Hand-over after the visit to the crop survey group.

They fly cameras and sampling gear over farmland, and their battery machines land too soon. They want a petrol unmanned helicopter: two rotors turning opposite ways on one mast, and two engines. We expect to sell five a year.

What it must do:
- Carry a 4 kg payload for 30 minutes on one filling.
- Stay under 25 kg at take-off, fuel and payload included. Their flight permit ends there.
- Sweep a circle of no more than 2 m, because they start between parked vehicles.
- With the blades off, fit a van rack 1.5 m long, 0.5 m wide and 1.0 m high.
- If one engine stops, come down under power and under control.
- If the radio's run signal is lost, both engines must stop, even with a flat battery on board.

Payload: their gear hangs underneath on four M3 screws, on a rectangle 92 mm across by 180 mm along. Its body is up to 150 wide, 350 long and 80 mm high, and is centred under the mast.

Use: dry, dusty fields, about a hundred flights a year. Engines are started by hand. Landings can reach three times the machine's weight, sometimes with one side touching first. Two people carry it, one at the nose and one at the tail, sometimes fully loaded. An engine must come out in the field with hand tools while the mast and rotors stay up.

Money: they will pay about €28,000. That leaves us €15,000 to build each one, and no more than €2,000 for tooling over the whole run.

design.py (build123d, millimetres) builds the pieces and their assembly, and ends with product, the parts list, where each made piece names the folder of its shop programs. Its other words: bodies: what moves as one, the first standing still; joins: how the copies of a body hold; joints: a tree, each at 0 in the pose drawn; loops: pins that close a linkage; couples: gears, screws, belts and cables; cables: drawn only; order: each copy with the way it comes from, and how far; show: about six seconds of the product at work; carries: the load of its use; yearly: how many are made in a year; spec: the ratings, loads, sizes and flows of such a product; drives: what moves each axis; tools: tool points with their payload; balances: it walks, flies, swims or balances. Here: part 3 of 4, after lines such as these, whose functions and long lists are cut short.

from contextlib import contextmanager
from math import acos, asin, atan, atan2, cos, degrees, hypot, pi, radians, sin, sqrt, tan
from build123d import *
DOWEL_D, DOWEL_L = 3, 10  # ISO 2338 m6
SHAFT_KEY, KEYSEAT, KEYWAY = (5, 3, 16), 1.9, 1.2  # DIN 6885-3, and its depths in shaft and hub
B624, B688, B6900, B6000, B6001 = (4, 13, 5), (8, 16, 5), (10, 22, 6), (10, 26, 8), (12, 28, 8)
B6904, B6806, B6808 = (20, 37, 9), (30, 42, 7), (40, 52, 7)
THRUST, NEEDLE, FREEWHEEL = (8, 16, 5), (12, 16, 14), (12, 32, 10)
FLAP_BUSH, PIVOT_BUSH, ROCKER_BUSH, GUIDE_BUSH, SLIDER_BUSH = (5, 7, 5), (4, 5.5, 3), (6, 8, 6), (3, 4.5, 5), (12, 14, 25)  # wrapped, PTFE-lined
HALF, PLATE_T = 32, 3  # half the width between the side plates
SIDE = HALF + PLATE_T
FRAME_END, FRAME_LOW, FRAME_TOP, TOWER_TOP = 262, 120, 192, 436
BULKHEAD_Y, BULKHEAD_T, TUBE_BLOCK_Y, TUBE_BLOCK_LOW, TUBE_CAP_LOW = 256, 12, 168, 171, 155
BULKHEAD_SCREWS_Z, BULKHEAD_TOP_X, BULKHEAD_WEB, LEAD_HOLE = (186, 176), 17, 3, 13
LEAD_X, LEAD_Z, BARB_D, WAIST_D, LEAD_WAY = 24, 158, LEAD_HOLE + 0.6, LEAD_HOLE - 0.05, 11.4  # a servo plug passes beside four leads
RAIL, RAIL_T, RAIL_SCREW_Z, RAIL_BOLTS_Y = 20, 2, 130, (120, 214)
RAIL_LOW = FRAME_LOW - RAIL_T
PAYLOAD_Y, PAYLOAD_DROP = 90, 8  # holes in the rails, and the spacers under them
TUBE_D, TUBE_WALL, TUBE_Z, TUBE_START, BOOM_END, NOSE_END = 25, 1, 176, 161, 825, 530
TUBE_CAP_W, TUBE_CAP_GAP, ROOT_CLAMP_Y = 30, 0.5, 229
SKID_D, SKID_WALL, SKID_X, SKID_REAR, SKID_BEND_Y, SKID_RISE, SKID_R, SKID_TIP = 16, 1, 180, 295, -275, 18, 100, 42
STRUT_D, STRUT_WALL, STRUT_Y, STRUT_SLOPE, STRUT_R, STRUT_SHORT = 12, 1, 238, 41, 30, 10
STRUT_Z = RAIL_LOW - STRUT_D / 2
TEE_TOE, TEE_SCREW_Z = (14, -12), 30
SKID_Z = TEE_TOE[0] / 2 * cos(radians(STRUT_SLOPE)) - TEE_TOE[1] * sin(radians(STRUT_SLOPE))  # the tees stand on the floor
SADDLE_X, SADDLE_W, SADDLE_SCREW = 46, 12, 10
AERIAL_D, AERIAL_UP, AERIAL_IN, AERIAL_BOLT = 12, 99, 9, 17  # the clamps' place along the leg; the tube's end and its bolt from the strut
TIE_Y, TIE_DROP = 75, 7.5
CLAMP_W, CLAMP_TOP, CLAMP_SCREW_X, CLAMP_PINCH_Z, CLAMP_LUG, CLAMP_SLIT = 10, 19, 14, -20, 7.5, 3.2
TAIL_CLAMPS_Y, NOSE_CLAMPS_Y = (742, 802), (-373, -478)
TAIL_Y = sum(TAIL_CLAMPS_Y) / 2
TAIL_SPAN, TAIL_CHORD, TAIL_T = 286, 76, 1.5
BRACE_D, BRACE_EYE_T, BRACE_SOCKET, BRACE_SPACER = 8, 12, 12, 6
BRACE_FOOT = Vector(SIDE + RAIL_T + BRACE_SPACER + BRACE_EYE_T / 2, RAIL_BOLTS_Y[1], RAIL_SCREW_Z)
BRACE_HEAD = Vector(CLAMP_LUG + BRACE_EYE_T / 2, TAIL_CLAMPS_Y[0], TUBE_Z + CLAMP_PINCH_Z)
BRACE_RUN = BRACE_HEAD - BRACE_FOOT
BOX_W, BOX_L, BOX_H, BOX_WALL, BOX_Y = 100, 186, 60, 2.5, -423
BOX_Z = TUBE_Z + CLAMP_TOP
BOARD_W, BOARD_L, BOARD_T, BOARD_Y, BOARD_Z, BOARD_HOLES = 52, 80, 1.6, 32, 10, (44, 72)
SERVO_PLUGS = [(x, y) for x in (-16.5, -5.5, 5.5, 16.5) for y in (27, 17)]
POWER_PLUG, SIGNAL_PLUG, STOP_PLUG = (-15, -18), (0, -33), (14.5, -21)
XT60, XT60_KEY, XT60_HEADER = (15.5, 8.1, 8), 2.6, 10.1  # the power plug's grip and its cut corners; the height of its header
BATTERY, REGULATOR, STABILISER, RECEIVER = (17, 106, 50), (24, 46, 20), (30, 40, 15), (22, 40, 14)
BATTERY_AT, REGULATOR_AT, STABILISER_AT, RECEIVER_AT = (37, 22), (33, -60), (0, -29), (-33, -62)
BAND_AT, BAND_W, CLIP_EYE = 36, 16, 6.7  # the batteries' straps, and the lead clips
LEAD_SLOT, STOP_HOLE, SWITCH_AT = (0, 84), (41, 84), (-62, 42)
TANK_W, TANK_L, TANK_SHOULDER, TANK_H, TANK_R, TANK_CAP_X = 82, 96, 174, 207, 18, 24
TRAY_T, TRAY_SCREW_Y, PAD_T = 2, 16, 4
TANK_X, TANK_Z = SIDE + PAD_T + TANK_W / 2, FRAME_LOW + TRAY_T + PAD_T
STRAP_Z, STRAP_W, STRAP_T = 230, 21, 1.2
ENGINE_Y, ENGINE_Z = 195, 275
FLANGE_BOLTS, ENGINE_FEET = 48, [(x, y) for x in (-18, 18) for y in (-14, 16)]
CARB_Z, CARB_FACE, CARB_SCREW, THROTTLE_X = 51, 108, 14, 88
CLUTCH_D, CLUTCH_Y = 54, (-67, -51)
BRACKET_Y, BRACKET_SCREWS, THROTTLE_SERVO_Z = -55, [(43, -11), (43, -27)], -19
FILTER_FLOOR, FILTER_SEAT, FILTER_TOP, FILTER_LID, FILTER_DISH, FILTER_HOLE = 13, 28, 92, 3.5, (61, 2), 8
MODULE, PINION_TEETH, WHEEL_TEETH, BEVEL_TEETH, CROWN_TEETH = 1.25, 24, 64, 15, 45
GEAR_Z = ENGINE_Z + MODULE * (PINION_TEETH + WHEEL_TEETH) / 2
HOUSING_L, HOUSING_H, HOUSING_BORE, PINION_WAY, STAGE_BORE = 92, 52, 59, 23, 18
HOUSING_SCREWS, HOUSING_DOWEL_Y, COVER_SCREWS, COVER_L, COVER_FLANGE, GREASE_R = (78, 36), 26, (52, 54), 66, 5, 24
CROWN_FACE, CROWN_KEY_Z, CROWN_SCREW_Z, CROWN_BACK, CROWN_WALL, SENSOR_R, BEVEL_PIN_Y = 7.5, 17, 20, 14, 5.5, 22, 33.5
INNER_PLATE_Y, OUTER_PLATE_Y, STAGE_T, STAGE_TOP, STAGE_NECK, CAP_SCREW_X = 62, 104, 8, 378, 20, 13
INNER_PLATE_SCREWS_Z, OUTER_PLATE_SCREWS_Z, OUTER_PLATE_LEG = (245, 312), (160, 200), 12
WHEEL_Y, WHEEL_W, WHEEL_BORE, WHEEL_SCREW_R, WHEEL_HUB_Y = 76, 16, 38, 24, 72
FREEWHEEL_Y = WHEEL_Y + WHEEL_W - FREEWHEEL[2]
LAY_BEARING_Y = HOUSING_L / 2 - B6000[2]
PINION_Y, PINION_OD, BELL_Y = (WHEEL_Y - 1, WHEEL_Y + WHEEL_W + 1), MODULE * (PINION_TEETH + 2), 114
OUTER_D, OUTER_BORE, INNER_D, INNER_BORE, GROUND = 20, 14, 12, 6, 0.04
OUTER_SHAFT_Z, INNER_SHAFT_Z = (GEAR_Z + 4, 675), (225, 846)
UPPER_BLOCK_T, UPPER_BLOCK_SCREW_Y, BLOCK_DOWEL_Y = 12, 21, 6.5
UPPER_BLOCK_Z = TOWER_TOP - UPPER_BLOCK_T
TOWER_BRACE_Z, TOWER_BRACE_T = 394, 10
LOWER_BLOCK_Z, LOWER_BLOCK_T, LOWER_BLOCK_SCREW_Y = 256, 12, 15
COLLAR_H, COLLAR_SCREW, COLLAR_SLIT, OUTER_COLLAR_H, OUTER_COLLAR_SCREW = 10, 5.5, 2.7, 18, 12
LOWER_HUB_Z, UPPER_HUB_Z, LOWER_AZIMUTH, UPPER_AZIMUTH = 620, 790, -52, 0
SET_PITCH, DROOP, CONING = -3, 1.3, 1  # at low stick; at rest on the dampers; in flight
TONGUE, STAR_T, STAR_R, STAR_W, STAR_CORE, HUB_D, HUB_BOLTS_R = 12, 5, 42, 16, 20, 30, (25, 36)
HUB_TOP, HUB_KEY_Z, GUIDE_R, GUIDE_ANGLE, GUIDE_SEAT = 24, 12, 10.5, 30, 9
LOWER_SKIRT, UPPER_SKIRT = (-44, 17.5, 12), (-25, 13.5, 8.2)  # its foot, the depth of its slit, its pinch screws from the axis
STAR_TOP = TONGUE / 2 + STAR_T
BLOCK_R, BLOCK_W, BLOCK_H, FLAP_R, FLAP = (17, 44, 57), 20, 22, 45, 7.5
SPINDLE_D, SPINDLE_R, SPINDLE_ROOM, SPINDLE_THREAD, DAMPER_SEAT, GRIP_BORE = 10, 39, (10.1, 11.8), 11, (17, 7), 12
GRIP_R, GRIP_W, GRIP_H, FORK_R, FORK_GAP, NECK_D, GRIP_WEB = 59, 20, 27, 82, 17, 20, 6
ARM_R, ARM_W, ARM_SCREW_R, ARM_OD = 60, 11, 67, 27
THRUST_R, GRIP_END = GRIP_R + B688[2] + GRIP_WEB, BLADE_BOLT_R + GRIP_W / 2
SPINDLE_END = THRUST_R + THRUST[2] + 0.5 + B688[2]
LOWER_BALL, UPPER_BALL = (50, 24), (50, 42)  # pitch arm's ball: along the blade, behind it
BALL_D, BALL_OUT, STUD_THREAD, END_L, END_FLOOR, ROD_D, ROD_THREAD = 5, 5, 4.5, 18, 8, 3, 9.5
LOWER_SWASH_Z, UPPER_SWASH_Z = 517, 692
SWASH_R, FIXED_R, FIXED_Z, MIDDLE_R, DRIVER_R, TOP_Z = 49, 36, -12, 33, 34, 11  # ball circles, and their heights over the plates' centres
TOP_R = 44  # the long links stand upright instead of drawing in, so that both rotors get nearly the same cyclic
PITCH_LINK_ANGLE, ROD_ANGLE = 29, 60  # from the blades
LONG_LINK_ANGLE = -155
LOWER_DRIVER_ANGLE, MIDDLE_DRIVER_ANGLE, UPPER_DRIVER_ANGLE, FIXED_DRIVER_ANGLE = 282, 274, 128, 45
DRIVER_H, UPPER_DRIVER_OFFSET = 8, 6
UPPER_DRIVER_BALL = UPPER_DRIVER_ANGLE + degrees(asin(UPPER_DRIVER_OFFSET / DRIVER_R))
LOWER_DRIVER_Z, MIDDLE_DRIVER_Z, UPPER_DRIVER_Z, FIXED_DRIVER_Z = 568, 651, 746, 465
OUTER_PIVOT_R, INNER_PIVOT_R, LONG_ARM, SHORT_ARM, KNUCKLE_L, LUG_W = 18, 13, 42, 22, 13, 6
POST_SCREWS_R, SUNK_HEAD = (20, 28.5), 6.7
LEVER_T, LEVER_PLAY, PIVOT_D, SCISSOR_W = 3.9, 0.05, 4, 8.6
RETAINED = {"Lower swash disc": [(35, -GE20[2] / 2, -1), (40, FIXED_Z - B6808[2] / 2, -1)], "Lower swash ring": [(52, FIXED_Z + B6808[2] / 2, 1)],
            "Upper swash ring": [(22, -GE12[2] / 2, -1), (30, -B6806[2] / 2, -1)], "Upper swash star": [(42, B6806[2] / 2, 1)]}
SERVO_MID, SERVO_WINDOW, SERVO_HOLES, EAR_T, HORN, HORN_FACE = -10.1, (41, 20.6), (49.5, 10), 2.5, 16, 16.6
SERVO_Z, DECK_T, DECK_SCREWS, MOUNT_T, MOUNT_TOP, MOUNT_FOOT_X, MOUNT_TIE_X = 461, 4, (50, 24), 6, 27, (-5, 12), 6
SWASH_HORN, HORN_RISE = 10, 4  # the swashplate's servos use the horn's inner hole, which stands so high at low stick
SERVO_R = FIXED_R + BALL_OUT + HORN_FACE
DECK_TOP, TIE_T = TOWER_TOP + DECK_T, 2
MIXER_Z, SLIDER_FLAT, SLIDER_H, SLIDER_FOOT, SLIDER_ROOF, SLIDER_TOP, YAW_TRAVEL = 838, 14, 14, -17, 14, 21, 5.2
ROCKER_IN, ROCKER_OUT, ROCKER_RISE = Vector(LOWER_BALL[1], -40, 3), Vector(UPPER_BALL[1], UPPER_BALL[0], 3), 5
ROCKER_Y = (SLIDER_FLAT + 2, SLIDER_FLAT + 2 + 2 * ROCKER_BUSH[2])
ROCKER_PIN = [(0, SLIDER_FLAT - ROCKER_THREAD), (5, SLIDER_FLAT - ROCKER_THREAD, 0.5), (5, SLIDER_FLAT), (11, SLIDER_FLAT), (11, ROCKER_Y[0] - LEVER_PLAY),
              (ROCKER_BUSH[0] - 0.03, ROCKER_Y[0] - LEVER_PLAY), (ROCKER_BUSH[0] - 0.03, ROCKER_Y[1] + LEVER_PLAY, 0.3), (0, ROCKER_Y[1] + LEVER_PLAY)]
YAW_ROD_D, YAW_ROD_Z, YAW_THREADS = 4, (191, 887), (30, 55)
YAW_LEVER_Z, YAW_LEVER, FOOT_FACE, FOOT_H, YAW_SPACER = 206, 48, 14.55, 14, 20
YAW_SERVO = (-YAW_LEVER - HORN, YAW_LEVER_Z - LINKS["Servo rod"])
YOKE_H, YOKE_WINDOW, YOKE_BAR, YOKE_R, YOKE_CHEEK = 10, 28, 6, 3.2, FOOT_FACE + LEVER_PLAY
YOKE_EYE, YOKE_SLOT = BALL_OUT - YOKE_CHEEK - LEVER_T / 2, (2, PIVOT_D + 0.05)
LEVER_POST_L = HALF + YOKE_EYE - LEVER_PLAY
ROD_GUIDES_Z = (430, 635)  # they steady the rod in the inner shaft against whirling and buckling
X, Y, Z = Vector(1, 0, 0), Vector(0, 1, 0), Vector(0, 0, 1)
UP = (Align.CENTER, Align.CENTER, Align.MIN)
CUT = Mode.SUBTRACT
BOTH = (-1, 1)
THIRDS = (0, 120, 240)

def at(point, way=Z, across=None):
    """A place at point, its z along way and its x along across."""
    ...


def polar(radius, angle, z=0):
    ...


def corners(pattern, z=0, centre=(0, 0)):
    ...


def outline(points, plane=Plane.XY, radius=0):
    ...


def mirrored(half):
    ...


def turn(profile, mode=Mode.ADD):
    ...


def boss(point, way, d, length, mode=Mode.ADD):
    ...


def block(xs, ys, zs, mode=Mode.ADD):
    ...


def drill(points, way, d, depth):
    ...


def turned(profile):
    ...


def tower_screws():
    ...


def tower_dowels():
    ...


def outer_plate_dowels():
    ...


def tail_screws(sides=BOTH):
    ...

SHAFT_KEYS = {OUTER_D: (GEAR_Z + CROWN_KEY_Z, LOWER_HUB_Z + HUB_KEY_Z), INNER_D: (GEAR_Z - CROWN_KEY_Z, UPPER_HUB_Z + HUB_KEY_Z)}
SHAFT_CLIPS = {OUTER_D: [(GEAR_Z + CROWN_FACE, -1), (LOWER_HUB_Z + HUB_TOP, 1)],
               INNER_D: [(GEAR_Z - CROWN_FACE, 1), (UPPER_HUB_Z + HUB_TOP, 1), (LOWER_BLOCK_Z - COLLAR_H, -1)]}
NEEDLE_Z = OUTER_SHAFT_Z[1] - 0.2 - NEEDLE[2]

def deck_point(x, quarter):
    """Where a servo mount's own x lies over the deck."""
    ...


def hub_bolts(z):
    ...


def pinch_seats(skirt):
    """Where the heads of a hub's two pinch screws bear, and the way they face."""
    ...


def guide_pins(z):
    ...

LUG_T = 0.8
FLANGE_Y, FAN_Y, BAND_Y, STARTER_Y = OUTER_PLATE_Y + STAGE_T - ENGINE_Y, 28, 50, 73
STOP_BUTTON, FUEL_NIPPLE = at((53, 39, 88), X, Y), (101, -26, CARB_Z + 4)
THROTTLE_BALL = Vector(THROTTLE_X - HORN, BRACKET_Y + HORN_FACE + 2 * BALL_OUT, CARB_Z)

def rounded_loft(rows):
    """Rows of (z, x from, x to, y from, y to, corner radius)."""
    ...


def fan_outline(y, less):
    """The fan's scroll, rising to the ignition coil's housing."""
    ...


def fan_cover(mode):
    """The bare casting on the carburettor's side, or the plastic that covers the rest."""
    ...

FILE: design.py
def make_pull_starter():
    with BuildPart() as starter:
        add(fan_cover(CUT))
        extrude(fan_outline(STARTER_Y - 3, 9), 3, dir=Y)
        with Locations(at((0, STARTER_Y, 0), Y)):
            add(turned([(0, 0), (100, 0), (100, 4), (90, 24), (66, 27), (62, 37, 2), (0, 37)]))
        with Locations(*[at(Vector(0, STARTER_Y + y, 0) + Vector(p.X, 0, p.Y), Y, (p.X, 0, p.Y)) for p in (polar(47, a) for a in range(-45, 226, 15) if not 50 < a < 130) for y in (9, 18)]):
            Box(10, 5, 6.5, mode=CUT)  # air inlets
        add(rounded_loft([(36, -42, 2, STARTER_Y - 1, STARTER_Y + 22, 4), (74, -44, -12, STARTER_Y - 1, STARTER_Y + 16, 4)]))  # cord guide
        add(rounded_loft([(z, -50, 12, STARTER_Y - 1, STARTER_Y + 4, 2) for z in (40, 78)]))  # the coil's cover
        with Locations(*[(x, STARTER_Y, z) for x in (-47, -38) for z in (83, 89, 95)]):
            Box(7, 5, 3, mode=CUT)  # its louvres
    return starter.part


def make_starter_grip():
    with BuildPart() as grip:
        Box(26, 12, 24, align=(Align.CENTER, Align.MIN, Align.CENTER))
        fillet(grip.edges().filter_by(Axis.Y), 4)
    return grip.part


def make_intake_block():
    with BuildPart() as intake:
        block((40, 66), (-19, 19), (CARB_Z - 20, CARB_Z + 10))
        fillet(intake.edges().filter_by(Axis.X), 5)
    return intake.part


def make_carburettor():
    with BuildPart() as carburettor:
        block((66, CARB_FACE), (-19, 19), (CARB_Z - 17, CARB_Z + 17))
        fillet(carburettor.edges().filter_by(Axis.X), 3)
        for s in BOTH:
            block((70, 104), (-17, 17), (CARB_Z + s * 17, CARB_Z + s * 24))  # pump and diaphragm covers
        for p in corners((26, 26), CARB_Z + 24, (87, 0)):
            boss(p, Z, 6, 2)
        for x in (76, 86):
            boss((x, 19, CARB_Z - 8), Y, 6, 9)  # needles
        boss((98, 19, CARB_Z + 8), Y, 9, 4)
        boss(FUEL_NIPPLE, Y, 4, 7)
        drill([(CARB_FACE, 0, CARB_Z)], -X, 21, 12)
        drill([(CARB_FACE, s * CARB_SCREW, CARB_Z) for s in BOTH], -X, 4, 10)
        drill([(THROTTLE_X, -19, CARB_Z)], Y, 5.06, 30)
    return carburettor.part


def make_choke_lever():
    with BuildPart() as choke:
        with BuildSketch():
            RectangleRounded(34, 9, 2)
            with Locations((5, 0)):
                Circle(1.5, mode=CUT)
        extrude(amount=3)
    return choke.part


def make_throttle_lever():
    face = THROTTLE_BALL.Y
    with BuildPart() as throttle:
        boss((THROTTLE_X, face, CARB_Z), Y, 5, 11 - face)
        boss((THROTTLE_X, face, CARB_Z), Y, 9, -19.05 - face)
        with BuildSketch(Plane.XZ.offset(-face)):
            SlotCenterPoint((THROTTLE_X - HORN / 2, CARB_Z), (THROTTLE_X, CARB_Z), 7)
        extrude(amount=-4)
        drill([THROTTLE_BALL], Y, 3, 4)
    return throttle.part


def make_spark_plug():
    return turned([(0, 0), (12, 0), (12, 6), (10.5, 7), (10.5, 15), (0, 15)])


def make_plug_cap():
    with BuildPart() as cap:
        turn([(0, 0), (16, 0, 1), (15, 14), (13, 24), (8, 29), (0, 30)])
        with Locations(at((0, 0, 21), (0, 1, -0.35))):
            Cone(6, 4.2, 28, align=UP)
    return cap.part


def make_crankshaft():
    """The crankshaft's end along z, with its two clutch shoes flung out."""
    with BuildPart() as crank:
        boss((0, 0, CLUTCH_Y[0]), Z, CLUTCH_D, CLUTCH_Y[1] - CLUTCH_Y[0])
        with PolarLocations(20, 2):
            Box(20, 5, 200, mode=CUT)
        boss((0, 0, CLUTCH_Y[1]), Z, 12, -8 - CLUTCH_Y[1])
    return crank.part


def make_clutch_bell():
    return turned([(8, 0), (16, 0), (16, 9), (CLUTCH_D + 3, 9, 1), (CLUTCH_D + 3, 31), (CLUTCH_D, 31), (CLUTCH_D, 11), (8, 11)])


# ---------------------------------------------------------------- bought: fuel

def tank_body(wall):
    a, b = TANK_W / 2 - wall, TANK_L / 2 - wall
    rows = [(wall, 9, 9), (4, 4, 4), (13, 0, 0), (TANK_SHOULDER - 16, 0, 0), (TANK_SHOULDER - 6 - wall, 0, 2), (TANK_SHOULDER - wall, 0, 6)]
    hump = [(TANK_SHOULDER - wall, 0, 32), (TANK_H - 12, 2, 39), (TANK_H - 4, 5, 43), (TANK_H - wall, 10, 48)]
    with BuildPart() as body:
        add(rounded_loft([(z, inner - a, a - outer, outer - b, b - outer, TANK_R - wall - outer / 2) for z, inner, outer in rows]))
        add(rounded_loft([(z, inner - a + 1, a - outer, inner + 8 - b, b - inner - 8, 14 - wall - inner / 2) for z, inner, outer in hump]))
    return body.part


def make_fuel_tank():
    with BuildPart() as tank:
        add(tank_body(0))
        boss((TANK_CAP_X, 0, TANK_SHOULDER - 1), Z, 18, 9)
        add(tank_body(1.5), mode=CUT)
        drill([(TANK_CAP_X, 0, TANK_SHOULDER - 3)], Z, 14, 12)
    return tank.part


def make_tank_cap():
    with BuildPart() as cap:
        turn([(18, -7), (22, -7), (22, 2, 1), (0, 2), (0, 0), (18, 0)])
        for s in BOTH:
            boss((0, s * 4, 2), Z, 4, 6)  # pickup and vent
            drill([(0, s * 4, 0)], Z, 2, 8)
    return cap.part


def make_fuel_pickup():
    return turned([(0, 0), (13, 0, 1), (13, 18, 1), (4, 18), (4, 24), (2, 24), (2, 4), (0, 4)])


def make_tank_strap():
    """Lies round the tank, and passes behind the side plate."""
    with BuildPart() as strap:
        with BuildSketch() as loop:
            add(outline([(x, y) for y, x in mirrored([(TANK_L / 2, HALF - TANK_X), (TANK_L / 2, TANK_W / 2)])]))
            fillet(loop.vertices().filter_by(lambda v: v.X > 0), TANK_R)
            inside = loop.sketch
            offset(amount=STRAP_T)
            add(inside, mode=CUT)
        extrude(amount=STRAP_W / 2, both=True)
    return strap.part


def make_strap_tail():
    """The strap's spare length, folded upright and rolled at its end."""
    with BuildPart() as tail:
        extrude(outline([(0, -13), (5, -13), (4, 42), (7, 46), (8, 66), (0, 68)], Plane.XZ, 1.5), 11, both=True)
    return tail.part


# ---------------------------------------------------------------- places, joints and order of assembly

PLACES, BODIES, JOINS, JOINTS, LOOPS, DRIVES, CABLES, STEPS = {}, {"frame": []}, [], [], [], [], [], [[]]
HERE = Location()
BEARINGS = {"624": B624, "688": B688, "6900": B6900, "6000": B6000, "6001": B6001, "6904": B6904, "6806": B6806, "6808": B6808}


def spot(frame, point=(0, 0, 0)):
    return (frame * Pos(Vector(point))).position


def heading(frame, way=Z):
    return spot(frame, way) - spot(frame)


def put(piece, place, body="frame"):
    PLACES.setdefault(piece, []).append(place)
    BODIES.setdefault(body, []).append(copy := f"{piece}-{len(PLACES[piece])}")
    return copy


def step(copies, way, travel):
    """way is a direction, or a list of straight moves from the place outward."""
    move = {"path": way} if isinstance(way, list) else {"from": way, "travel": travel}
    STEPS[-1].append({"put": list(copies), **(move if STEPS[-1] else {})})


def fit(piece, place, way=None, travel=30, body="frame", to=None, by="press"):
    """One copy, brought in from way (its own z if not given), and joined to another."""
    step([copy := put(piece, place, body)], heading(place) if way is None else way, travel)
    if to:
        JOINS.append([copy, to, by])
    return copy


@contextmanager
def group(name, way=Z, travel=30):
    STEPS.append([])
    yield
    steps = STEPS.pop()
    STEPS[-1].append({"group": name, "steps": steps})
    step(["@" + name], way, travel)


def fasten(piece, points, way, frame=HERE, body="frame"):
    """Screws, nuts or washers that bear at the points and face way. Every thread in metal without a lock nut gets threadlocker."""
    length = float(piece.rpartition("x")[2]) if " screw M" in piece else 7
    step([put(piece, frame * at(p, way), body) for p in points], heading(frame, way), length + 2)

def set_screws(shaft_d, angles, z, frame, body, length=6):
    for angle in angles:
        fasten(f"Set screw M4x{length}", [polar((shaft_d - GROUND) / 2 + length, angle, z)], polar(1, angle), frame, body)


def dowels(s, places, frame=HERE):
    """Pressed through a side plate into what it locates."""
    pins = [put("Dowel", frame * at((s * (SIDE - DOWEL_L), y, z), s * X)) for y, z in places]
    step(pins, way := heading(frame, s * X), DOWEL_L + 2)
    JOINS.extend([pin, f"Side plate-{1 + (way.X > 0)}", "press"] for pin in pins)


def shaft_key(d, k):
    _, azimuth, body = SHAFTS[d]
    fit("Shaft key", azimuth * at((d / 2 - KEYSEAT, 0, SHAFT_KEYS[d][k]), X, Z), travel=6, body=body)


def circlip(d, k, way, travel):
    (shaft, azimuth, body), (face, side) = SHAFTS[d], SHAFT_CLIPS[d][k]
    fit(f"Circlip {d}", azimuth * at(Z * face, Z * side, polar(1, GUIDE_ANGLE)), way, travel, body, shaft, "snap")


def snap_ring(holder, k, frame, body):
    d, face, side = RETAINED[holder.partition("-")[0]][k]
    fit(f"Snap ring {d}", frame * at(Z * face, Z * side), travel=20, body=body, to=holder, by="snap")


def pivot_bush(lever_copy, place, x, body):
    fit("Pivot bush", place * Pos(x, 0, (LEVER_T - PIVOT_BUSH[2]) / 2), travel=6, body=body, to=lever_copy)


def bearing(size, place, inner, outer, housing=None, way=None, travel=15, by="press"):
    rings = put(f"Bearing {size} inner ring", place, inner), put(f"Bearing {size} outer ring", place, outer)
    step(rings, heading(place) if way is None else way, travel)
    if housing:
        JOINS.append([rings[1], housing, by])
    return rings


def joint(moves, kind, on, point, axis, **more):
    JOINTS.append({"name": moves, "type": kind, "on": on, "moves": moves, "at": Vector(point), "axis": axis, **more})


def ball(frame, seat_point, way, body):
    """A ball stud; gives its body, centre and axis."""
    place = frame * at(Vector(seat_point) + way * BALL_OUT, way)
    fit("Link ball", place, travel=6, body=body)
    return body, spot(place), heading(place)


def ring_balls(frame, radius, angles, z, body):
    return [ball(frame, polar(radius - BALL_OUT, a, z), polar(1, a), body) for a in angles]


def link_end(on_ball, toward):
    _, centre, axis = on_ball
    return at(centre, axis - toward * axis.dot(toward), toward)


def link(name, rod, a, b, way=None):
    along = (b[1] - a[1]).normalized()
    with group(name, a[2] if way is None else way, 8):
        fit(rod, at((a[1] + b[1]) / 2, along), body=name)
        fit("Link end", link_end(a, along), -along, 10, name)
        fit("Link end", link_end(b, -along), along, 10, name)
    joint(name, "ball", a[0], a[1], along)
    LOOPS.append({"between": [name, b[0]], "type": "ball", "at": b[1], "axis": b[2]})


def scissors(name, base, frame, pivot, arm, on_ball):
    """An arm on a pivot of the base, and a knuckle from its tip to a ball of the ring that it drives."""
    length, reach = {"Long scissor arm": LONG_ARM, "Short scissor arm": SHORT_ARM}[arm], KNUCKLE_L + END_L
    pivot, side = spot(frame, pivot), heading(frame, Y)
    span = on_ball[1] - pivot
    ahead, bulge = (length ** 2 - reach ** 2 + span.length ** 2) / (2 * span.length), span.normalized().cross(side)
    knee = pivot + span.normalized() * ahead + bulge * sqrt(length ** 2 - ahead ** 2) * (1 if bulge.dot(heading(frame, X)) > 0 else -1)
    down = (on_ball[1] - knee).normalized()
    with group(f"{name} knuckle", on_ball[2], 8):
        fit("Scissor knuckle", at(knee, side, down), body=f"{name} knuckle")
        fit("Set screw M3x12", at(knee + down * (KNUCKLE_L + 6.5), down), body=f"{name} knuckle")
        fit("Link end", link_end(on_ball, -down), down, 10, f"{name} knuckle")
    with group(f"{name} arm", side, 5):
        copy = fit(arm, place := at(pivot + side * (LUG_W / 2 + LEVER_PLAY), side, knee - pivot), body=f"{name} arm")
        for x in (0, length):
            pivot_bush(copy, place, x, f"{name} arm")
    fasten("Shoulder screw", [pivot + side * LUG_W / 2], side, body=base)
    fasten("Shoulder screw", [knee + side * LUG_W / 2], side, body=f"{name} knuckle")
    joint(f"{name} arm", "hinge", base, pivot, side)
    joint(f"{name} knuckle", "hinge", f"{name} arm", knee, side)
    LOOPS.append({"between": [f"{name} knuckle", on_ball[0]], "type": "ball", "at": on_ball[1], "axis": on_ball[2]})


def driver(piece, place, bore, shaft, body):
    fit(piece, place, Z, 290, body, shaft, "clamp")
    fasten("Cap screw M3x10", [(-bore / 2 - 7, -5.5, 0)], -Y, place, body)


def pinch(clamp):
    fasten("Cap screw M3x20", [(-CLAMP_LUG, CLAMP_PINCH_Z, 0)], -X, clamp)
    fasten("Lock nut M3", [(CLAMP_LUG, CLAMP_PINCH_Z, 0)], X, clamp)


def servo(name, place, horn_angle, travel, screw, from_top=True, reach=HORN):
    """A servo on its four screws, with horn and ball."""
    way = Z if from_top else -Z
    step(unit := [put("Servo case", place), put("Servo output", place, name)], heading(place, way), 40)
    fasten(screw, corners(SERVO_HOLES, EAR_T if from_top else 0, (SERVO_MID, 0)), way, place)
    horn = place * Rot(0, 0, horn_angle)
    fit("Servo horn", horn, travel=6, body=name)
    fasten("Button screw M3x6", [Z * HORN_FACE], Z, place, name)
    joint(name, "hinge", "frame", spot(place, Z * 10), heading(place), range=travel)
    DRIVES.append({"joint": name, "by": unit, "rated": 0.7, "peak": 2, "speed": 375})
    return ball(horn, (reach, 0, HORN_FACE), Z, name)


def upright(y):
    """For a plate that is drawn lying: its underside at y, its thickness toward -y."""
    return at((0, y, 0), -Y, X)


ENDS = {"front": Rot(0, 0, 180), "rear": HERE}
LOWER, UPPER = Rot(0, 0, LOWER_AZIMUTH), Rot(0, 0, UPPER_AZIMUTH)
FLIP = Rot(180, 0, 0)
SHAFTS = {OUTER_D: ("Outer shaft-1", LOWER, "lower rotor"), INNER_D: ("Inner shaft-1", UPPER, "upper rotor")}


def build_gearbox():
    centre = Z * GEAR_Z
    fit("Gear housing", Pos(centre))
    with group("outer shaft", Z, 40):
        shaft = fit("Outer shaft", LOWER * Pos(0, 0, OUTER_SHAFT_Z[0]), body="lower rotor")
        fit("Needle bearing", Pos(0, 0, NEEDLE_Z), body="lower rotor", to=shaft)
        shaft_key(OUTER_D, 0)
        fit("Upper crown", at(centre, Z, Y), -Z, body="lower rotor")
        circlip(OUTER_D, 0, -Z, 10)
        set_screws(OUTER_D, THIRDS[1:], GEAR_Z + CROWN_SCREW_Z, LOWER, "lower rotor")
    with group("inner shaft", -Z, 550):
        shaft = fit("Inner shaft", UPPER * Pos(0, 0, INNER_SHAFT_Z[0]), body="upper rotor")
        fit("Rod bush", at(Z * INNER_SHAFT_Z[0], -Z), body="upper rotor", to=shaft)
        circlip(INNER_D, 0, -Z, 110)
        shaft_key(INNER_D, 0)
        crown = fit("Lower crown", at(centre, -Z, -Y), -Z, 110, "upper rotor")
        set_screws(INNER_D, THIRDS[1:], GEAR_Z - CROWN_SCREW_Z, UPPER, "upper rotor")
        fit("Magnet", at((0, -SENSOR_R, GEAR_Z - CROWN_BACK), -Z), body="upper rotor", to=crown, by="glue")
    # The bevels run in 35 g of NLGI 1 gear grease between sealed bearings. Inner rings are set in a weak retaining compound, and pull off for service.
    for piece, size, way, body, shaft in (("Top cover", "6904", Z, "lower rotor", "Outer shaft-1"), ("Bottom cover", "6001", -Z, "upper rotor", "Inner shaft-1")):
        face = at(centre + way * HOUSING_H / 2, way, X)
        with group(piece.lower(), way, 510):
            JOINS.append([bearing(size, face, body, "frame", fit(piece, face), -way)[0], shaft, "glue"])
        fasten("Cap screw M4x12", corners(COVER_SCREWS, COVER_FLANGE), Z, face)
    for piece, s in (("Grease nipple", 1), ("Breather", -1)):
        fit(piece, Pos(s * GREASE_R, 0, GEAR_Z + HOUSING_H / 2 + B6904[2] + 3), travel=8)
    fit("Speed sensor", at((0, -SENSOR_R, GEAR_Z - HOUSING_H / 2 - B6001[2] - 3), -Z), travel=22)
    for level, size, face, thickness, d, screw, length in (("Upper", "6904", Pos(0, 0, UPPER_BLOCK_Z), UPPER_BLOCK_T, OUTER_D, OUTER_COLLAR_SCREW, 4),
                                                           ("Lower", "6001", Pos(0, 0, LOWER_BLOCK_Z + LOWER_BLOCK_T) * FLIP, LOWER_BLOCK_T, INNER_D, COLLAR_SCREW, 6)):
        shaft, azimuth, body = SHAFTS[d]
        with group(f"{level.lower()} block", heading(face), 470):
            inner, _ = bearing(size, face * Pos(0, 0, thickness - BEARINGS[size][2]), body, "frame", fit(f"{level} bearing block", face))
            JOINS.append([inner, shaft, "glue"])
            if level == "Upper":
                fasten("Deck spacer", corners(DECK_SCREWS, UPPER_BLOCK_Z), -Z)
                fit("Tower brace", Pos(0, 0, TOWER_BRACE_Z), -Z)
        fit(f"{shaft.split()[0]} collar", at(spot(face, Z * thickness), heading(face), heading(azimuth, X)), travel=430, body=body)
        set_screws(d, (0, 180), spot(face, Z * (thickness + screw)).Z, azimuth, body, length)
    circlip(INNER_D, 2, -Z, 30)
    joint("lower rotor", "hinge", "frame", Z * UPPER_BLOCK_Z, -Z)
    joint("upper rotor", "hinge", "frame", Z * LOWER_BLOCK_Z, Z)


def side_plate(s):
    plate = fit("Side plate", at(X * (HALF if s > 0 else -SIDE), X, Y))
    for y, z, along in ((-56, 262, Z), (56, 262, Z), (-122, LEAD_Z - 16, Y)):
        fit("Lead clip", at((s * HALF, y, z), -s * X, along), to=plate, by="glue")


def build_frame():
    with group("starboard side", -X, 80):
        side_plate(-1)
        place = at((YAW_SPACER - HALF, *YAW_SERVO), X, -Z)
        fasten("Servo spacer", corners(SERVO_HOLES, -YAW_SPACER, (SERVO_MID, 0)), Z, place)
        fasten("Button screw M3x8", corners(SERVO_HOLES, -YAW_SPACER - PLATE_T, (SERVO_MID, 0)), -Z, place)
        horn = servo("yaw servo", place, 90, [-38.5, 38.5], "Cap screw M3x8")
        fit("Lever post", at((-HALF, YAW_LEVER, YAW_LEVER_Z), X))
        fasten("Button screw M4x10", [(-SIDE, YAW_LEVER, YAW_LEVER_Z)], -X)
        place = at((0, YAW_LEVER, YAW_LEVER_Z), X, -Y)
        with group("yaw lever", X):
            pivot_bush(fit("Yaw lever", place, body="yaw lever"), place * Pos(Z * YOKE_EYE), 0, "yaw lever")
            tip = ball(place, (2 * YAW_LEVER, 0, YOKE_CHEEK), -Z, "yaw lever")
        fasten("Shoulder screw", [(LEVER_POST_L - HALF, YAW_LEVER, YAW_LEVER_Z)], X)
        joint("yaw lever", "hinge", "frame", spot(place, Z * YOKE_EYE), X)
        link("yaw link", "Servo rod", horn, tip, Y)
    with group("port side", X, 80):
        side_plate(1)
    for end, turn_round in ENDS.items():
        out = heading(turn_round, Y)
        with group(f"{end} inner plate", out, 220):
            place = turn_round * at(Y * INNER_PLATE_Y, Y, -X)
            bearing("6900", place * Pos(0, ENGINE_Z, STAGE_T - B6900[2]), f"{end} pinion", "frame", fit("Inner stage plate", place))
        fit("Tube block", turn_round * at(Y * (TUBE_BLOCK_Y - BULKHEAD_T / 2), Y, -X), Z, 50)
        fit("Bulkhead", turn_round * upright(FRAME_END), out)
    for s in BOTH:
        fit("Lead bush", at((s * LEAD_X, -FRAME_END, LEAD_Z), -Y), to="Bulkhead-1", by="snap")
        dowels(s, tower_dowels())
        fasten("Button screw M4x10", [(s * SIDE, y, z) for y, z in mirrored(tower_screws())], s * X)
        fasten("Button screw M3x10", [(s * SIDE, y, z) for y, z in mirrored([(y, z) for y in (BULKHEAD_Y, TUBE_BLOCK_Y) for z in BULKHEAD_SCREWS_Z])], s * X)
        fit("Rail", at((s * SIDE, 0, RAIL_LOW), -s * Y, s * X), s * X)
        bolts = [-RAIL_BOLTS_Y[1], -RAIL_BOLTS_Y[0], RAIL_BOLTS_Y[0]]
        fasten("Button screw M3x12", [(s * (SIDE + RAIL_T), y, RAIL_SCREW_Z) for y in (-BULKHEAD_Y, *bolts, BULKHEAD_Y)], s * X)
        fasten("Lock nut M3", [(s * HALF, y, RAIL_SCREW_Z) for y in bolts], -s * X)
        for y in (-PAYLOAD_Y, PAYLOAD_Y):  # they keep the payload clear of the tank trays' screws
            fit("Payload spacer", at((s * SADDLE_X, y, RAIL_LOW), -Z), to=f"Rail-{1 + (s > 0)}", by="glue")
    for piece, turn_round in zip(("Nose tube", "Boom"), ENDS.values()):
        clamp = turn_round * at((0, ROOT_CLAMP_Y, TUBE_Z), -Y, X)
        with group(f"{piece.lower()} clamp", Z, 50):
            fit("Engine plate", turn_round * Pos(0, 0, FRAME_TOP))
            fit("Root clamp", clamp, -Z, to=f"{piece}-1", by="clamp")
            fasten("Countersunk screw M3x10", [(s * CLAMP_SCREW_X, ROOT_CLAMP_Y, FRAME_TOP + PLATE_T) for s in BOTH], Z, turn_round)
        fit(piece, turn_round * at((0, TUBE_START, TUBE_Z), Y, Z), travel=125)
        screws = [Vector(s * BULKHEAD_TOP_X, y, FRAME_TOP + PLATE_T) for s in BOTH for y in (BULKHEAD_Y, TUBE_BLOCK_Y)]
        if piece == "Nose tube":
            fit("Earth lug", turn_round * Pos(screws[0]))
            screws[0] += Z * LUG_T
        fasten("Button screw M3x10", screws, Z, turn_round)
        fit("Tube cap", turn_round * at((0, TUBE_BLOCK_Y, TUBE_Z), -Y, X), -Z, 60, to=f"{piece}-1", by="clamp")
        fasten("Cap screw M4x40", [(0, TUBE_BLOCK_Y, FRAME_TOP + PLATE_T)], Z, turn_round)
        pinch(clamp)


def strut_leg(s, y):
    """On the skid's axis, z up the leg."""
    return at((s * SKID_X, y, SKID_Z), (-s * cos(radians(STRUT_SLOPE)), 0, sin(radians(STRUT_SLOPE))), (s * sin(radians(STRUT_SLOPE)), 0, cos(radians(STRUT_SLOPE))))


def build_landing_gear():
    with group("landing gear", -Z):
        for s in BOTH:
            with group(f"strut {s + 2}", s * Y, 40):
                strut = fit("Strut", at((0, s * STRUT_Y, STRUT_Z), -Y, X))
                leg = strut_leg(-1, s * STRUT_Y)
                fit("Strut wrap", leg * Pos(0, 0, AERIAL_UP + 9), -heading(leg), 150, to=strut, by="crimp")  # both wraps are shrunk on by heat
                clamp = at(spot(leg, Z * AERIAL_UP), heading(leg), (-s * Y).cross(heading(leg)))
                fit("Aerial clamp", clamp, -heading(leg), 110, to=strut, by="clamp")
                fasten("Cap screw M3x25", [(9, -11, 0)], X, clamp)
                fasten("Lock nut M3", [(-9, -11, 0)], -X, clamp)
                fit("Leg wrap", leg * Pos(0, 0, 39), -heading(leg), 100, to=strut, by="crimp")
                for side in BOTH:
                    leg = strut_leg(side, s * STRUT_Y)
                    fit("Skid tee", leg, -heading(leg), to=strut, by="glue")
            if s < 0:
                fit("Aerial tube", at(spot(strut_leg(-1, AERIAL_IN - STRUT_Y), Z * AERIAL_UP), Y, heading(strut_leg(-1, 0), X)))
        for s in BOTH:
            fit("Skid", at((s * SKID_X, SKID_REAR, SKID_Z), -X, -Y), -Y, 580)
            for y in (-STRUT_Y, STRUT_Y):
                fasten("Set screw M3x4", [(0, 0, -SKID_D / 2 - 4)], -Z, strut_leg(s, y))
                fasten("Set screw M3x4", [(SKID_D / 2 + 4, 0, 0), (STRUT_D / 2 + 4, 0, TEE_SCREW_Z)], X, strut_leg(s, y))
        for clamp in PLACES["Aerial clamp"]:
            fasten("Cap screw M3x25", [(9, AERIAL_BOLT, 0)], X, clamp)
            fasten("Lock nut M3", [(-9, AERIAL_BOLT, 0)], -X, clamp)
    for p in corners((2 * SADDLE_X, 2 * STRUT_Y), STRUT_Z):
        fit("Strut saddle", at(p, X, Y), -Z, to=f"Strut-{1 + (p.Y > 0)}", by="clamp")
        fasten("Button screw M3x10", [(p.X, p.Y + s * SADDLE_SCREW, FRAME_LOW) for s in BOTH], Z)


def build_layshaft(end, turn_round):
    """Pressed together on the bench; it goes in through the inner stage plate, and a fork pushes its bearing's outer ring home."""
    body, axis = f"{end} layshaft", turn_round * at(Z * GEAR_Z, Y, Z if end == "front" else -Z)
    out, wheel = heading(axis), turn_round * at(Z * GEAR_Z, Y, -Z) * Rot(0, 0, 180 / WHEEL_TEETH)
    with group(body, out, 60):
        shaft = fit("Layshaft", axis, body=body)
        with group(f"{end} wheel", out, 45):
            hub = fit("Wheel hub", wheel, body=body)
            freewheel = fit("Freewheel", wheel * Pos(0, 0, FREEWHEEL_Y), body=body, to=hub)
            fit("Spur wheel", wheel * Pos(0, 0, WHEEL_Y), body=body)
            fasten("Cap screw M3x20", [polar(WHEEL_SCREW_R, a, WHEEL_Y + WHEEL_W) for a in THIRDS], Z, wheel, body)
        inner, _ = bearing("6000", axis * Pos(0, 0, LAY_BEARING_Y), body, "frame", "Gear housing-1", -out, 30)
        pinion = fit("Bevel pinion", axis, -out, body=body)
        pin = fit("Spring pin", axis * at((-6, 0, BEVEL_PIN_Y), X), body=body, to=shaft)
        JOINS.extend([[freewheel, shaft, "press"], [inner, shaft, "press"], [pin, pinion, "press"]])
    joint(body, "hinge", "frame", spot(axis, Z * LAY_BEARING_Y), out)


def build_engine(end, turn_round):
    out, engine = heading(turn_round, Y), turn_round * Pos(0, ENGINE_Y, ENGINE_Z)
    lay, pinion, throttle = f"{end} layshaft", f"{end} pinion", f"{end} throttle"
    build_layshaft(end, turn_round)
    with group(f"{end} engine", [out * 20, Z * 5, out * 27.5, Z * 250]):
        plate = fit("Outer stage plate", turn_round * upright(OUTER_PLATE_Y + STAGE_T))
        for z, body in ((ENGINE_Z, pinion), (GEAR_Z, lay)):
            bearing("6900", turn_round * at((0, OUTER_PLATE_Y + B6900[2], z), -Y), body, "frame", plate)
        fit("Pinion shaft", turn_round * at(Z * ENGINE_Z, Y, Z), -out, body=pinion)
        fit("Clutch bell", turn_round * at((0, BELL_Y, ENGINE_Z), Y), body=pinion)
        unit = [put(piece, engine) for piece in ("Engine block", "Engine cowl", "Pull starter", "Intake block", "Carburettor")]
        unit += [put("Spark plug", engine * Pos(0, 0, 129)), put("Plug cap", engine * Pos(0, 0, 144)), put("Starter grip", engine * Pos(-22, STARTER_Y + 37, -8)),
                 put("Stop button", engine * STOP_BUTTON), put("Crankshaft", engine * at((0, 0, 0), Y), f"{end} crank"), put("Throttle lever", engine, throttle),
                 put("Choke lever", engine * at((CARB_FACE - 18, 19, CARB_Z - 16), Y, X))]
        step(unit, out, 50)
        fasten("Cap screw M5x16", [(p.X, OUTER_PLATE_Y, p.Y) for p in corners((FLANGE_BOLTS, FLANGE_BOLTS), 0, (0, ENGINE_Z))], -Y, turn_round)
        place = engine * at((THROTTLE_X, BRACKET_Y, THROTTLE_SERVO_Z), Y, X)
        with group(f"{throttle} servo", heading(engine, X), 60):
            fit("Throttle bracket", place)
            horn = servo(f"{throttle} servo", place, 180, [-37.5, 37.5], "Button screw M3x6")
        fasten("Cap screw M3x10", [(x, BRACKET_Y - PLATE_T, z) for x, z in BRACKET_SCREWS], -Y, engine)
        link(f"{throttle} link", "Throttle rod", horn, ball(engine, THROTTLE_BALL, -Y, throttle), heading(engine, -X))
        intake = engine * at((CARB_FACE, 0, CARB_Z), X, -Z)
        fit("Filter base", intake)
        fasten("Cap screw M4x20", [(0, s * CARB_SCREW, FILTER_FLOOR) for s in BOTH], Z, intake)
        fit("Filter stud", intake * Pos(0, 0, FILTER_TOP + 4))
        fit("Filter foam", intake * Pos(0, 0, FILTER_SEAT + 3), travel=80)  # drawn as the can squeezes it, by a quarter
        fit("Filter can", intake, travel=80)
        fasten("Lock nut M4", [Z * (FILTER_TOP - FILTER_DISH[1])], Z, intake)
    for s in BOTH:
        dowels(s, outer_plate_dowels(), turn_round)
        fasten("Button screw M4x10", [(s * SIDE, OUTER_PLATE_Y + STAGE_T / 2, z) for z in OUTER_PLATE_SCREWS_Z], s * X, turn_round)
    fasten("Cap screw M5x10", [(x, ENGINE_Y + y, FRAME_TOP) for x, y in ENGINE_FEET], -Z, turn_round)
    cap = turn_round * Pos(0, (INNER_PLATE_Y + OUTER_PLATE_Y + STAGE_T) / 2, STAGE_TOP)
    fit("Stage cap", cap)
    fasten("Button screw M3x10", corners((2 * CAP_SCREW_X, OUTER_PLATE_Y - INNER_PLATE_Y), PLATE_T), Z, cap)
    joint(pinion, "hinge", "frame", spot(turn_round, (0, OUTER_PLATE_Y, ENGINE_Z)), out)
    joint(f"{end} crank", "hinge", "frame", spot(engine, Y * -30), out)
    joint(throttle, "hinge", "frame", spot(engine, (THROTTLE_X, 0, CARB_Z)), out, range=[-37.5, 37.5])


def ring_ball(angle):
    """A ball of the lower swashplate's fixed ring."""
    return "swash ring", polar(FIXED_R, angle, LOWER_SWASH_Z + FIXED_Z), polar(1, angle)


def build_deck():
    with group("servo deck", Z, 430):
        fit("Servo deck", Pos(0, 0, TOWER_TOP))
        frame = Rot(0, 0, FIXED_DRIVER_ANGLE)
        fit("Scissor post", frame * at(Z * DECK_TOP, -Y, X), Z)
        fasten("Countersunk screw M3x10", [(r, 0, TOWER_TOP) for r in POST_SCREWS_R], -Z, frame)
        scissors("fixed scissor", "frame", frame, (OUTER_PIVOT_R, 0, FIXED_DRIVER_Z), "Short scissor arm", ring_ball(FIXED_DRIVER_ANGLE))
        for quarter, side in enumerate(SWASH_SERVOS):
            place = swash_servo(quarter)
            with group(f"{side} servo", -heading(place), 60):
                fit("Servo mount", place * Pos(0, 0, EAR_T))
                horn = servo(f"{side} servo", place, HORN_ANGLE, [horn_turn(-10.2), horn_turn(4)], "Cap screw M3x8", False, SWASH_HORN)
                link(f"{side} servo link", "Servo rod", horn, ring_ball(180 + 90 * quarter))
            fasten("Button screw M3x10", [deck_point(x, quarter) + Z * TOWER_TOP for x in MOUNT_FOOT_X], -Z)
        fit("Tie ring", Pos(0, 0, SERVO_Z + MOUNT_TOP))
        fasten("Button screw M3x8", [deck_point(MOUNT_TIE_X, k) + Z * (SERVO_Z + MOUNT_TOP + TIE_T) for k in range(4)], Z)
    fasten("Cap screw M4x45", corners(DECK_SCREWS, DECK_TOP), Z)


SWASH_SERVOS = ("starboard", "nose", "port", "tail")
HORN_ANGLE = degrees(asin(HORN_RISE / SWASH_HORN))


def horn_turn(lift):
    """How far a servo turns to lift its side of the swashplate so much."""
    return round(degrees(asin((HORN_RISE + lift) / SWASH_HORN)) - HORN_ANGLE, 1)


def swash_servo(quarter):
    return Rot(0, 0, 90 * quarter) * at((-SERVO_R, -SWASH_HORN, SERVO_Z), X, Y)


def blade_frames(level):
    """For each blade: its hub arm, its drooping spindle and its pitched grip, all with x outward."""
    hub, pitch = (LOWER * Pos(0, 0, LOWER_HUB_Z), -SET_PITCH) if level == "lower" else (UPPER * Pos(0, 0, UPPER_HUB_Z), 180 + SET_PITCH)
    for angle in THIRDS:
        arm = hub * Rot(0, 0, angle)
        spindle = arm * Pos(FLAP_R, 0, 0) * Rot(0, DROOP, 0) * Pos(-FLAP_R, 0, 0)
        yield arm, spindle, spindle * Rot(pitch, 0, 0)


def build_head(level, hub, plate_side, pitch_ball):
    rotor, balls = f"{level} rotor", []
    fit(f"{level.title()} hub", hub, body=rotor)
    for k, (arm, spindle, grip) in enumerate(blade_frames(level), 1):
        blade, flap, out = f"{level} blade {k}", f"{level} flap {k}", heading(spindle, X)

        def along(radius, frame=grip):
            return frame * at(X * radius, X, -Z)

        with group(f"{blade} arm", heading(arm, X), 40):
            holder = fit("Spindle block", arm, body=rotor)
            for s in BOTH:
                fit("Flap bush", arm * at((FLAP_R, s * SPINDLE_ROOM[0] / 2, 0), s * Y), travel=8, body=rotor, to=holder)
            damper = fit("Damper", along(BLOCK_R[2] - DAMPER_SEAT[1], arm), travel=10, body=rotor, to=holder)
            stub = fit("Spindle", along(0, spindle), body=flap)
            fit("Flap pin", spindle * at((FLAP_R, -BLOCK_W / 2, 0), Y), travel=22, body=flap, to=stub)
            with group(f"{blade} grip", out):
                housing = fit("Blade grip", along(0), body=blade)
                bearing("688", along(GRIP_R), flap, blade, housing, -out)
                fit(f"{level.title()} pitch arm", along(ARM_R), -out, body=blade)
                fasten("Button screw M3x8", [(ARM_SCREW_R, 0.5 - ARM_OD / 2, 0)], -Y, grip, blade)
                balls.append(ball(grip, (pitch_ball[0] + BALL_OUT, pitch_ball[1], 0), -X, blade))
            step([put("Thrust race", along(THRUST_R), blade), put("Thrust cage", along(THRUST_R + 1.5), flap)], out, 60)
            fit("Shim", along(THRUST_R + THRUST[2]), travel=60, body=flap)
            bearing("688", along(SPINDLE_END - B688[2]), flap, blade, housing, travel=60)
            fit("Spindle washer", along(SPINDLE_END), travel=60, body=flap)
            fit("Cap screw M5x10", along(SPINDLE_END + 1), travel=60, body=flap)
        joint(flap, "hinge", rotor, spot(arm, X * FLAP_R), heading(arm, -Y), range=[DROOP - FLAP, DROOP + FLAP], holds_by=[damper, stub])
        joint(blade, "hinge", flap, spot(spindle, X * THRUST_R), out * plate_side, range=[-7, 25])
    fit("Hub plate", hub * at(Z * plate_side * TONGUE / 2, Z * plate_side, X), travel=60, body=rotor)
    top, bottom = (TONGUE / 2 + PLATE_T, -STAR_TOP) if plate_side > 0 else (STAR_TOP, -TONGUE / 2 - PLATE_T)
    fasten("Cap screw M3x25", hub_bolts(top), Z, hub, rotor)
    fasten("Lock nut M3", hub_bolts(bottom), -Z, hub, rotor)
    return balls


def secure_hub(hub, d, skirt, travel):
    shaft, _, body = SHAFTS[d]
    circlip(d, 1, Z, travel)
    for point, way in pinch_seats(skirt):
        fasten("Cap screw M3x12", [point], way, PLACES[hub][0], body)
    JOINS.append([f"{hub}-1", shaft, "clamp"])


def build_mast():
    centre, fixed = LOWER * Pos(0, 0, LOWER_SWASH_Z), Pos(0, 0, LOWER_SWASH_Z)
    with group("lower swashplate", Z, 360):
        disc = fit("Lower swash disc", centre, body="lower swash")
        step([race := put("Lower swash race", centre, "lower swash"), put("Lower swash ball", centre, "collective")], -Z, 30)
        JOINS.append([race, disc, "glue"])
        snap_ring(disc, 0, centre, "lower swash")
        with group("swash ring", -Z):
            ring = fit("Lower swash ring", fixed, body="swash ring")
            inner, _ = bearing("6808", fixed * Pos(0, 0, FIXED_Z - B6808[2] / 2), "lower swash", "swash ring", ring, by="glue")
            snap_ring(ring, 0, fixed, "swash ring")
            JOINS.append([inner, disc, "glue"])
            ring_balls(fixed, FIXED_R, (180, 270, 0, 90, FIXED_DRIVER_ANGLE), FIXED_Z, "swash ring")
        snap_ring(disc, 1, centre, "lower swash")
        pitch_balls, rod_feet = (ring_balls(centre, SWASH_R, [a + b for a in THIRDS], 0, "lower swash") for b in (PITCH_LINK_ANGLE, ROD_ANGLE))
        driven, = ring_balls(centre, SWASH_R, [LOWER_DRIVER_ANGLE], 0, "lower swash")
    joint("collective", "slide", "lower rotor", spot(centre), Z, range=[-8, 4])
    joint("lower swash", "ball", "collective", spot(centre), Z)
    joint("swash ring", "hinge", "lower swash", spot(centre), Z)
    frame = LOWER * Rot(0, 0, LOWER_DRIVER_ANGLE) * Pos(0, 0, LOWER_DRIVER_Z)
    driver("Outer driver collar", frame, OUTER_D, "Outer shaft-1", "lower rotor")
    shaft_key(OUTER_D, 1)
    with group("lower head", Z, 280):
        grip_balls = build_head("lower", LOWER * Pos(0, 0, LOWER_HUB_Z), -1, LOWER_BALL)
    secure_hub("Lower hub", OUTER_D, LOWER_SKIRT, 210)
    for k, angle in enumerate(THIRDS):
        link(f"lower pitch link {k + 1}", "Pitch rod", pitch_balls[k], grip_balls[k], heading(LOWER, polar(1, angle + 110)))
    scissors("lower scissor", "lower rotor", frame, X * OUTER_PIVOT_R, "Long scissor arm", driven)
    frame = LOWER * Rot(0, 0, MIDDLE_DRIVER_ANGLE) * Pos(0, 0, MIDDLE_DRIVER_Z)
    driver("Outer driver collar", frame, OUTER_D, "Outer shaft-1", "lower rotor")

    centre, top = LOWER * Pos(0, 0, UPPER_SWASH_Z), UPPER * Pos(0, 0, UPPER_SWASH_Z)
    with group("upper swashplate", Z, 180):
        ring = fit("Upper swash ring", top, body="upper swash")
        step([race := put("Upper swash race", top, "upper swash"), put("Upper swash ball", top, "upper collective")], -Z, 20)
        JOINS.append([race, ring, "glue"])
        snap_ring(ring, 0, top, "upper swash")
        with group("swash star", -Z):
            star = fit("Upper swash star", centre, body="swash star")
            inner, _ = bearing("6806", centre * Pos(0, 0, -B6806[2] / 2), "upper swash", "swash star", star, by="glue")
            snap_ring(star, 0, centre, "swash star")
            JOINS.append([inner, ring, "glue"])
            rod_heads = ring_balls(centre, SWASH_R, [a + ROD_ANGLE for a in THIRDS], 0, "swash star")
            driven, = ring_balls(centre, MIDDLE_R, [MIDDLE_DRIVER_ANGLE], 0, "swash star")
        snap_ring(ring, 1, top, "upper swash")
        long_feet = ring_balls(top, TOP_R, [a + LONG_LINK_ANGLE for a in THIRDS], TOP_Z, "upper swash")
        top_driven, = ring_balls(top, DRIVER_R, [UPPER_DRIVER_BALL], TOP_Z, "upper swash")
    joint("upper collective", "slide", "upper rotor", spot(top), Z, range=[-8, 4])
    joint("upper swash", "ball", "upper collective", spot(top), Z)
    joint("swash star", "hinge", "upper swash", spot(top), Z)
    scissors("middle scissor", "lower rotor", frame, X * OUTER_PIVOT_R, "Short scissor arm", driven)
    for k in range(3):
        link(f"connecting link {k + 1}", "Connecting rod", rod_feet[k], rod_heads[k])
    frame = UPPER * Rot(0, 0, UPPER_DRIVER_ANGLE) * Pos(0, 0, UPPER_DRIVER_Z)
    driver("Inner driver collar", frame * Rot(0, 180, 0), INNER_D, "Inner shaft-1", "upper rotor")
    scissors("upper scissor", "upper rotor", frame, (-INNER_PIVOT_R, UPPER_DRIVER_OFFSET, 0), "Long scissor arm", top_driven)
    hub = UPPER * Pos(0, 0, UPPER_HUB_Z)
    shaft_key(INNER_D, 1)
    with group("upper head", Z, 90):
        grip_balls = build_head("upper", hub, 1, UPPER_BALL)
    secure_hub("Upper hub", INNER_D, UPPER_SKIRT, 40)
    for point in guide_pins(HUB_TOP - GUIDE_SEAT):
        fit("Guide pin", hub * Pos(point), travel=45, body="upper rotor", to="Upper hub-1")
    return long_feet, grip_balls

def build_yaw_control(long_feet, grip_balls):
    mixer, balls = UPPER * Pos(0, 0, MIXER_Z), []
    with group("mixer", Z, 680):
        slider = fit("Yaw slider", mixer, body="yaw rod")
        fit("Slider bush", mixer * Pos(Z * SLIDER_FOOT), -Z, body="yaw rod", to=slider)
        for point in guide_pins(SLIDER_FOOT):
            fit("Guide bush", mixer * Pos(point), -Z, 8, "yaw rod", slider)
        for angle in THIRDS:
            fit("Rocker pin", mixer * at((0, 0, 0), polar(1, angle), Z), travel=9, body="yaw rod")
        for k, angle in enumerate(THIRDS, 1):
            body, rocker = f"rocker {k}", mixer * Rot(0, 0, angle - 90) * Rot(0, -ROCKER_RISE, 0)
            axis = heading(rocker, Y)
            with group(body, [axis * (2 * ROCKER_BUSH[2] + 0.2), Z * 40]):
                copy = fit("Mixer rocker", rocker, body=body)
                for s in BOTH:
                    fit("Rocker bush", rocker * at(Y * sum(ROCKER_Y) / 2, s * Y), travel=8, body=body, to=copy)
                balls.append([ball(rocker, point - way * BALL_OUT, way, body) for point, way in ((ROCKER_IN, -Y), (ROCKER_OUT, Y))])
            STEPS[-1][-1]["turn"] = {"at": spot(rocker), "axis": -axis, "angle": 90 - ROCKER_RISE}  # it goes on upright, and is then swung down
            fasten("Rocker washer", [Y * ROCKER_PIN[-1][1]], Y, rocker, "yaw rod")
            fasten("Button screw M3x6", [Y * (ROCKER_PIN[-1][1] + 0.8)], Y, rocker, "yaw rod")
            joint(body, "hinge", "yaw rod", spot(rocker, Y * sum(ROCKER_Y) / 2), axis)
        with group("yaw rod", -Z, 70):
            rod = fit("Yaw rod", Pos(0, 0, YAW_ROD_Z[0]), body="yaw rod")
            for z, way in zip(ROD_GUIDES_Z, (-Z, Z)):
                fit("Rod guide", Pos(0, 0, z), way, 260, "yaw rod", rod)
        fit("Lock nut M4", mixer * Pos(0, 0, SLIDER_TOP), travel=40, body="yaw rod")
    joint("yaw rod", "slide", "upper rotor", spot(mixer), Z, range=[-YAW_TRAVEL, YAW_TRAVEL])
    for k, (inward, _) in enumerate(balls):
        link(f"long link {k + 1}", "Long rod", long_feet[k], inward, inward[2])
    for k, (_, outward) in enumerate(balls):
        link(f"upper pitch link {k + 1}", "Mixer rod", outward, grip_balls[k], heading(UPPER, polar(1, THIRDS[k] - 90)))
    foot = Pos(0, 0, YAW_LEVER_Z)
    fit("Lock nut M4", foot * Pos(0, 0, FOOT_H / 2), -Z, body="yaw rod")
    with group("rod foot", -Z):
        housing = fit("Rod foot", foot, body="rod foot")
        for s in BOTH:
            bearing("624", foot * at(s * Z * (FOOT_H / 2 - B624[2]), s * Z), "yaw rod", "rod foot", housing)
            if s < 0:
                fit("Foot spacer", foot * Pos(0, 0, B624[2] - FOOT_H / 2), body="yaw rod")
    fit("Lock nut M4", foot * at(-Z * FOOT_H / 2, -Z), body="yaw rod")
    for s in BOTH:
        fasten("Shoulder screw", [s * X * FOOT_FACE], s * X, foot, "rod foot")
    joint("rod foot", "hinge", "yaw rod", spot(foot), Z)
    LOOPS.append({"between": ["yaw lever", "rod foot"], "type": "slot", "at": spot(foot, X * (FOOT_FACE + 2)), "axis": X, "along": Y})


def build_tail():
    for y in TAIL_CLAMPS_Y + NOSE_CLAMPS_Y:
        clamp = at((0, y, TUBE_Z), -Y, X)
        fit("Tube clamp", clamp, Y if y > 0 else -Y, 170, to="Boom-1" if y > 0 else "Nose tube-1", by="clamp")
        if y != TAIL_CLAMPS_Y[0]:
            pinch(clamp)
    for s in BOTH:
        foot, head = (Vector(s * p.X, p.Y, p.Z) for p in (BRACE_FOOT, BRACE_HEAD))
        run, flat = (head - foot).normalized(), Vector(0, BRACE_RUN.Y, BRACE_RUN.Z)
        fit("Brace spacer", at((s * (SIDE + RAIL_T), foot.Y, foot.Z), s * X))
        with group(f"brace {s + 2}", s * X):
            brace = fit("Brace", at(foot + run * BRACE_SOCKET, run))
            fit("Brace end", at(foot, s * X, flat), -run, to=brace, by="glue")
            fit("Brace end", at(head, -s * X, -flat), run, to=brace, by="glue")
        fasten("Cap screw M3x30", [foot + s * X * BRACE_EYE_T / 2], s * X)
        fasten("Lock nut M3", [(s * HALF, foot.Y, foot.Z)], -s * X)
    fasten("Cap screw M3x45", [Vector(-BRACE_HEAD.X - BRACE_EYE_T / 2, BRACE_HEAD.Y, BRACE_HEAD.Z)], -X)
    fasten("Lock nut M3", [BRACE_HEAD + X * BRACE_EYE_T / 2], X)
    tail = Pos(0, TAIL_Y, TUBE_Z + CLAMP_TOP)
    fit("Tailplane", tail)
    fit("Fin", tail * Pos(0, 0, TAIL_T))
    fasten("Button screw M3x8", [(x, y, TAIL_T * (1 + (x < 0))) for x, y in tail_screws()], Z, tail)


BOX, TIE_AT = Pos(0, BOX_Y, BOX_Z), spot(strut_leg(-1, TIE_Y), Z * AERIAL_UP)
BATTERY_SOCKET, PICKUP = -46, Vector(TANK_X + 4, 0, TANK_Z + 1.5)


def strap_down(piece, place, held):
    STEPS[-1].append({"put": [strap := put(piece, place)], "in_place": "tied"})
    JOINS.append([strap, held, "tie"])


def build_nose():
    box = fit("Nose box", BOX)
    fasten("Button screw M3x8", [(s * CLAMP_SCREW_X, y, BOX_Z + BOX_WALL) for s in BOTH for y in NOSE_CLAMPS_Y], Z)
    fit("Servo board", BOX * Pos(0, BOARD_Y, BOARD_Z), travel=60)
    fasten("Board screw", corners(BOARD_HOLES, BOARD_Z + BOARD_T, (0, BOARD_Y)), Z, BOX)
    for s in BOTH:
        pack = BOX * Pos(s * BATTERY_AT[0], BATTERY_AT[1], BOX_WALL)
        strap_down("Battery strap", BOX * Pos(s * BATTERY_AT[0], BAND_AT, (BATTERY[2] + BOX_WALL) / 2), fit("Battery", pack, travel=65))
        fit("Battery plug", pack * Pos(0, BATTERY_SOCKET, BATTERY[2]))
    for piece, (x, y) in (("Regulator", REGULATOR_AT), ("Stabiliser", STABILISER_AT), ("Receiver", RECEIVER_AT)):
        fit(piece, BOX * Pos(x, y, BOX_WALL), travel=65, to=box, by="glue")  # on damping foam tape, which peels off
    for piece, places in (("Servo plug", SERVO_PLUGS), ("Signal plug", [SIGNAL_PLUG]), ("Stop plug", [STOP_PLUG])):
        step([put(piece, BOX * Pos(x, BOARD_Y + y, BOARD_Z + BOARD_T + 1)) for x, y in places], Z, 60)
    fit("Power plug", BOX * Pos(POWER_PLUG[0], BOARD_Y + POWER_PLUG[1], BOARD_Z + BOARD_T + XT60_HEADER), travel=60)
    STEPS[-1].append({"put": [tie := put("Cable tie", at(TIE_AT, -Y, X))], "in_place": "tied"})
    JOINS.append([tie, "Aerial tube-1", "tie"])
    fit("Main switch", BOX * at((BOX_W / 2, *SWITCH_AT), X, Y), to=box, by="snap")


def build_tanks():
    for turn_round in ENDS.values():
        out, tank = heading(turn_round, X), turn_round * Pos(TANK_X, 0, TANK_Z)
        tray = fit("Tank tray", turn_round * Pos(0, 0, FRAME_LOW), out)
        screws = [Vector(SADDLE_X, s * TRAY_SCREW_Y) for s in BOTH]
        fasten("Button screw M3x10", [p + Z * (FRAME_LOW + TRAY_T) for p in screws], Z, turn_round)
        fasten("Lock nut M3", [p + Z * RAIL_LOW for p in screws], -Z, turn_round)
        fit("Tank pad", tank * Pos(10, 0, -PAD_T), to=tray, by="glue")
        plate = f"Side plate-{len(PLACES['Tank tray'])}"
        fit("Tank pad", turn_round * at((SIDE, 0, STRAP_Z + 5), X, Y), to=plate, by="glue")
        body = fit("Fuel tank", tank, out, 100)
        fit("Fuel pickup", turn_round * Pos(PICKUP), [Z * 60, out * (TANK_X + TANK_CAP_X - PICKUP.X), Z * 160])
        fit("Tank cap", tank * Pos(TANK_CAP_X, 0, TANK_SHOULDER + 8), travel=12)
        strap_down("Tank strap", turn_round * Pos(TANK_X, 0, STRAP_Z), body)
    fit("Strap tail", ENDS["front"] * Pos(TANK_X + TANK_W / 2 + STRAP_T, -12, STRAP_Z), -X, to="Tank strap-1", by="sew")  # clings by its hooks and loops
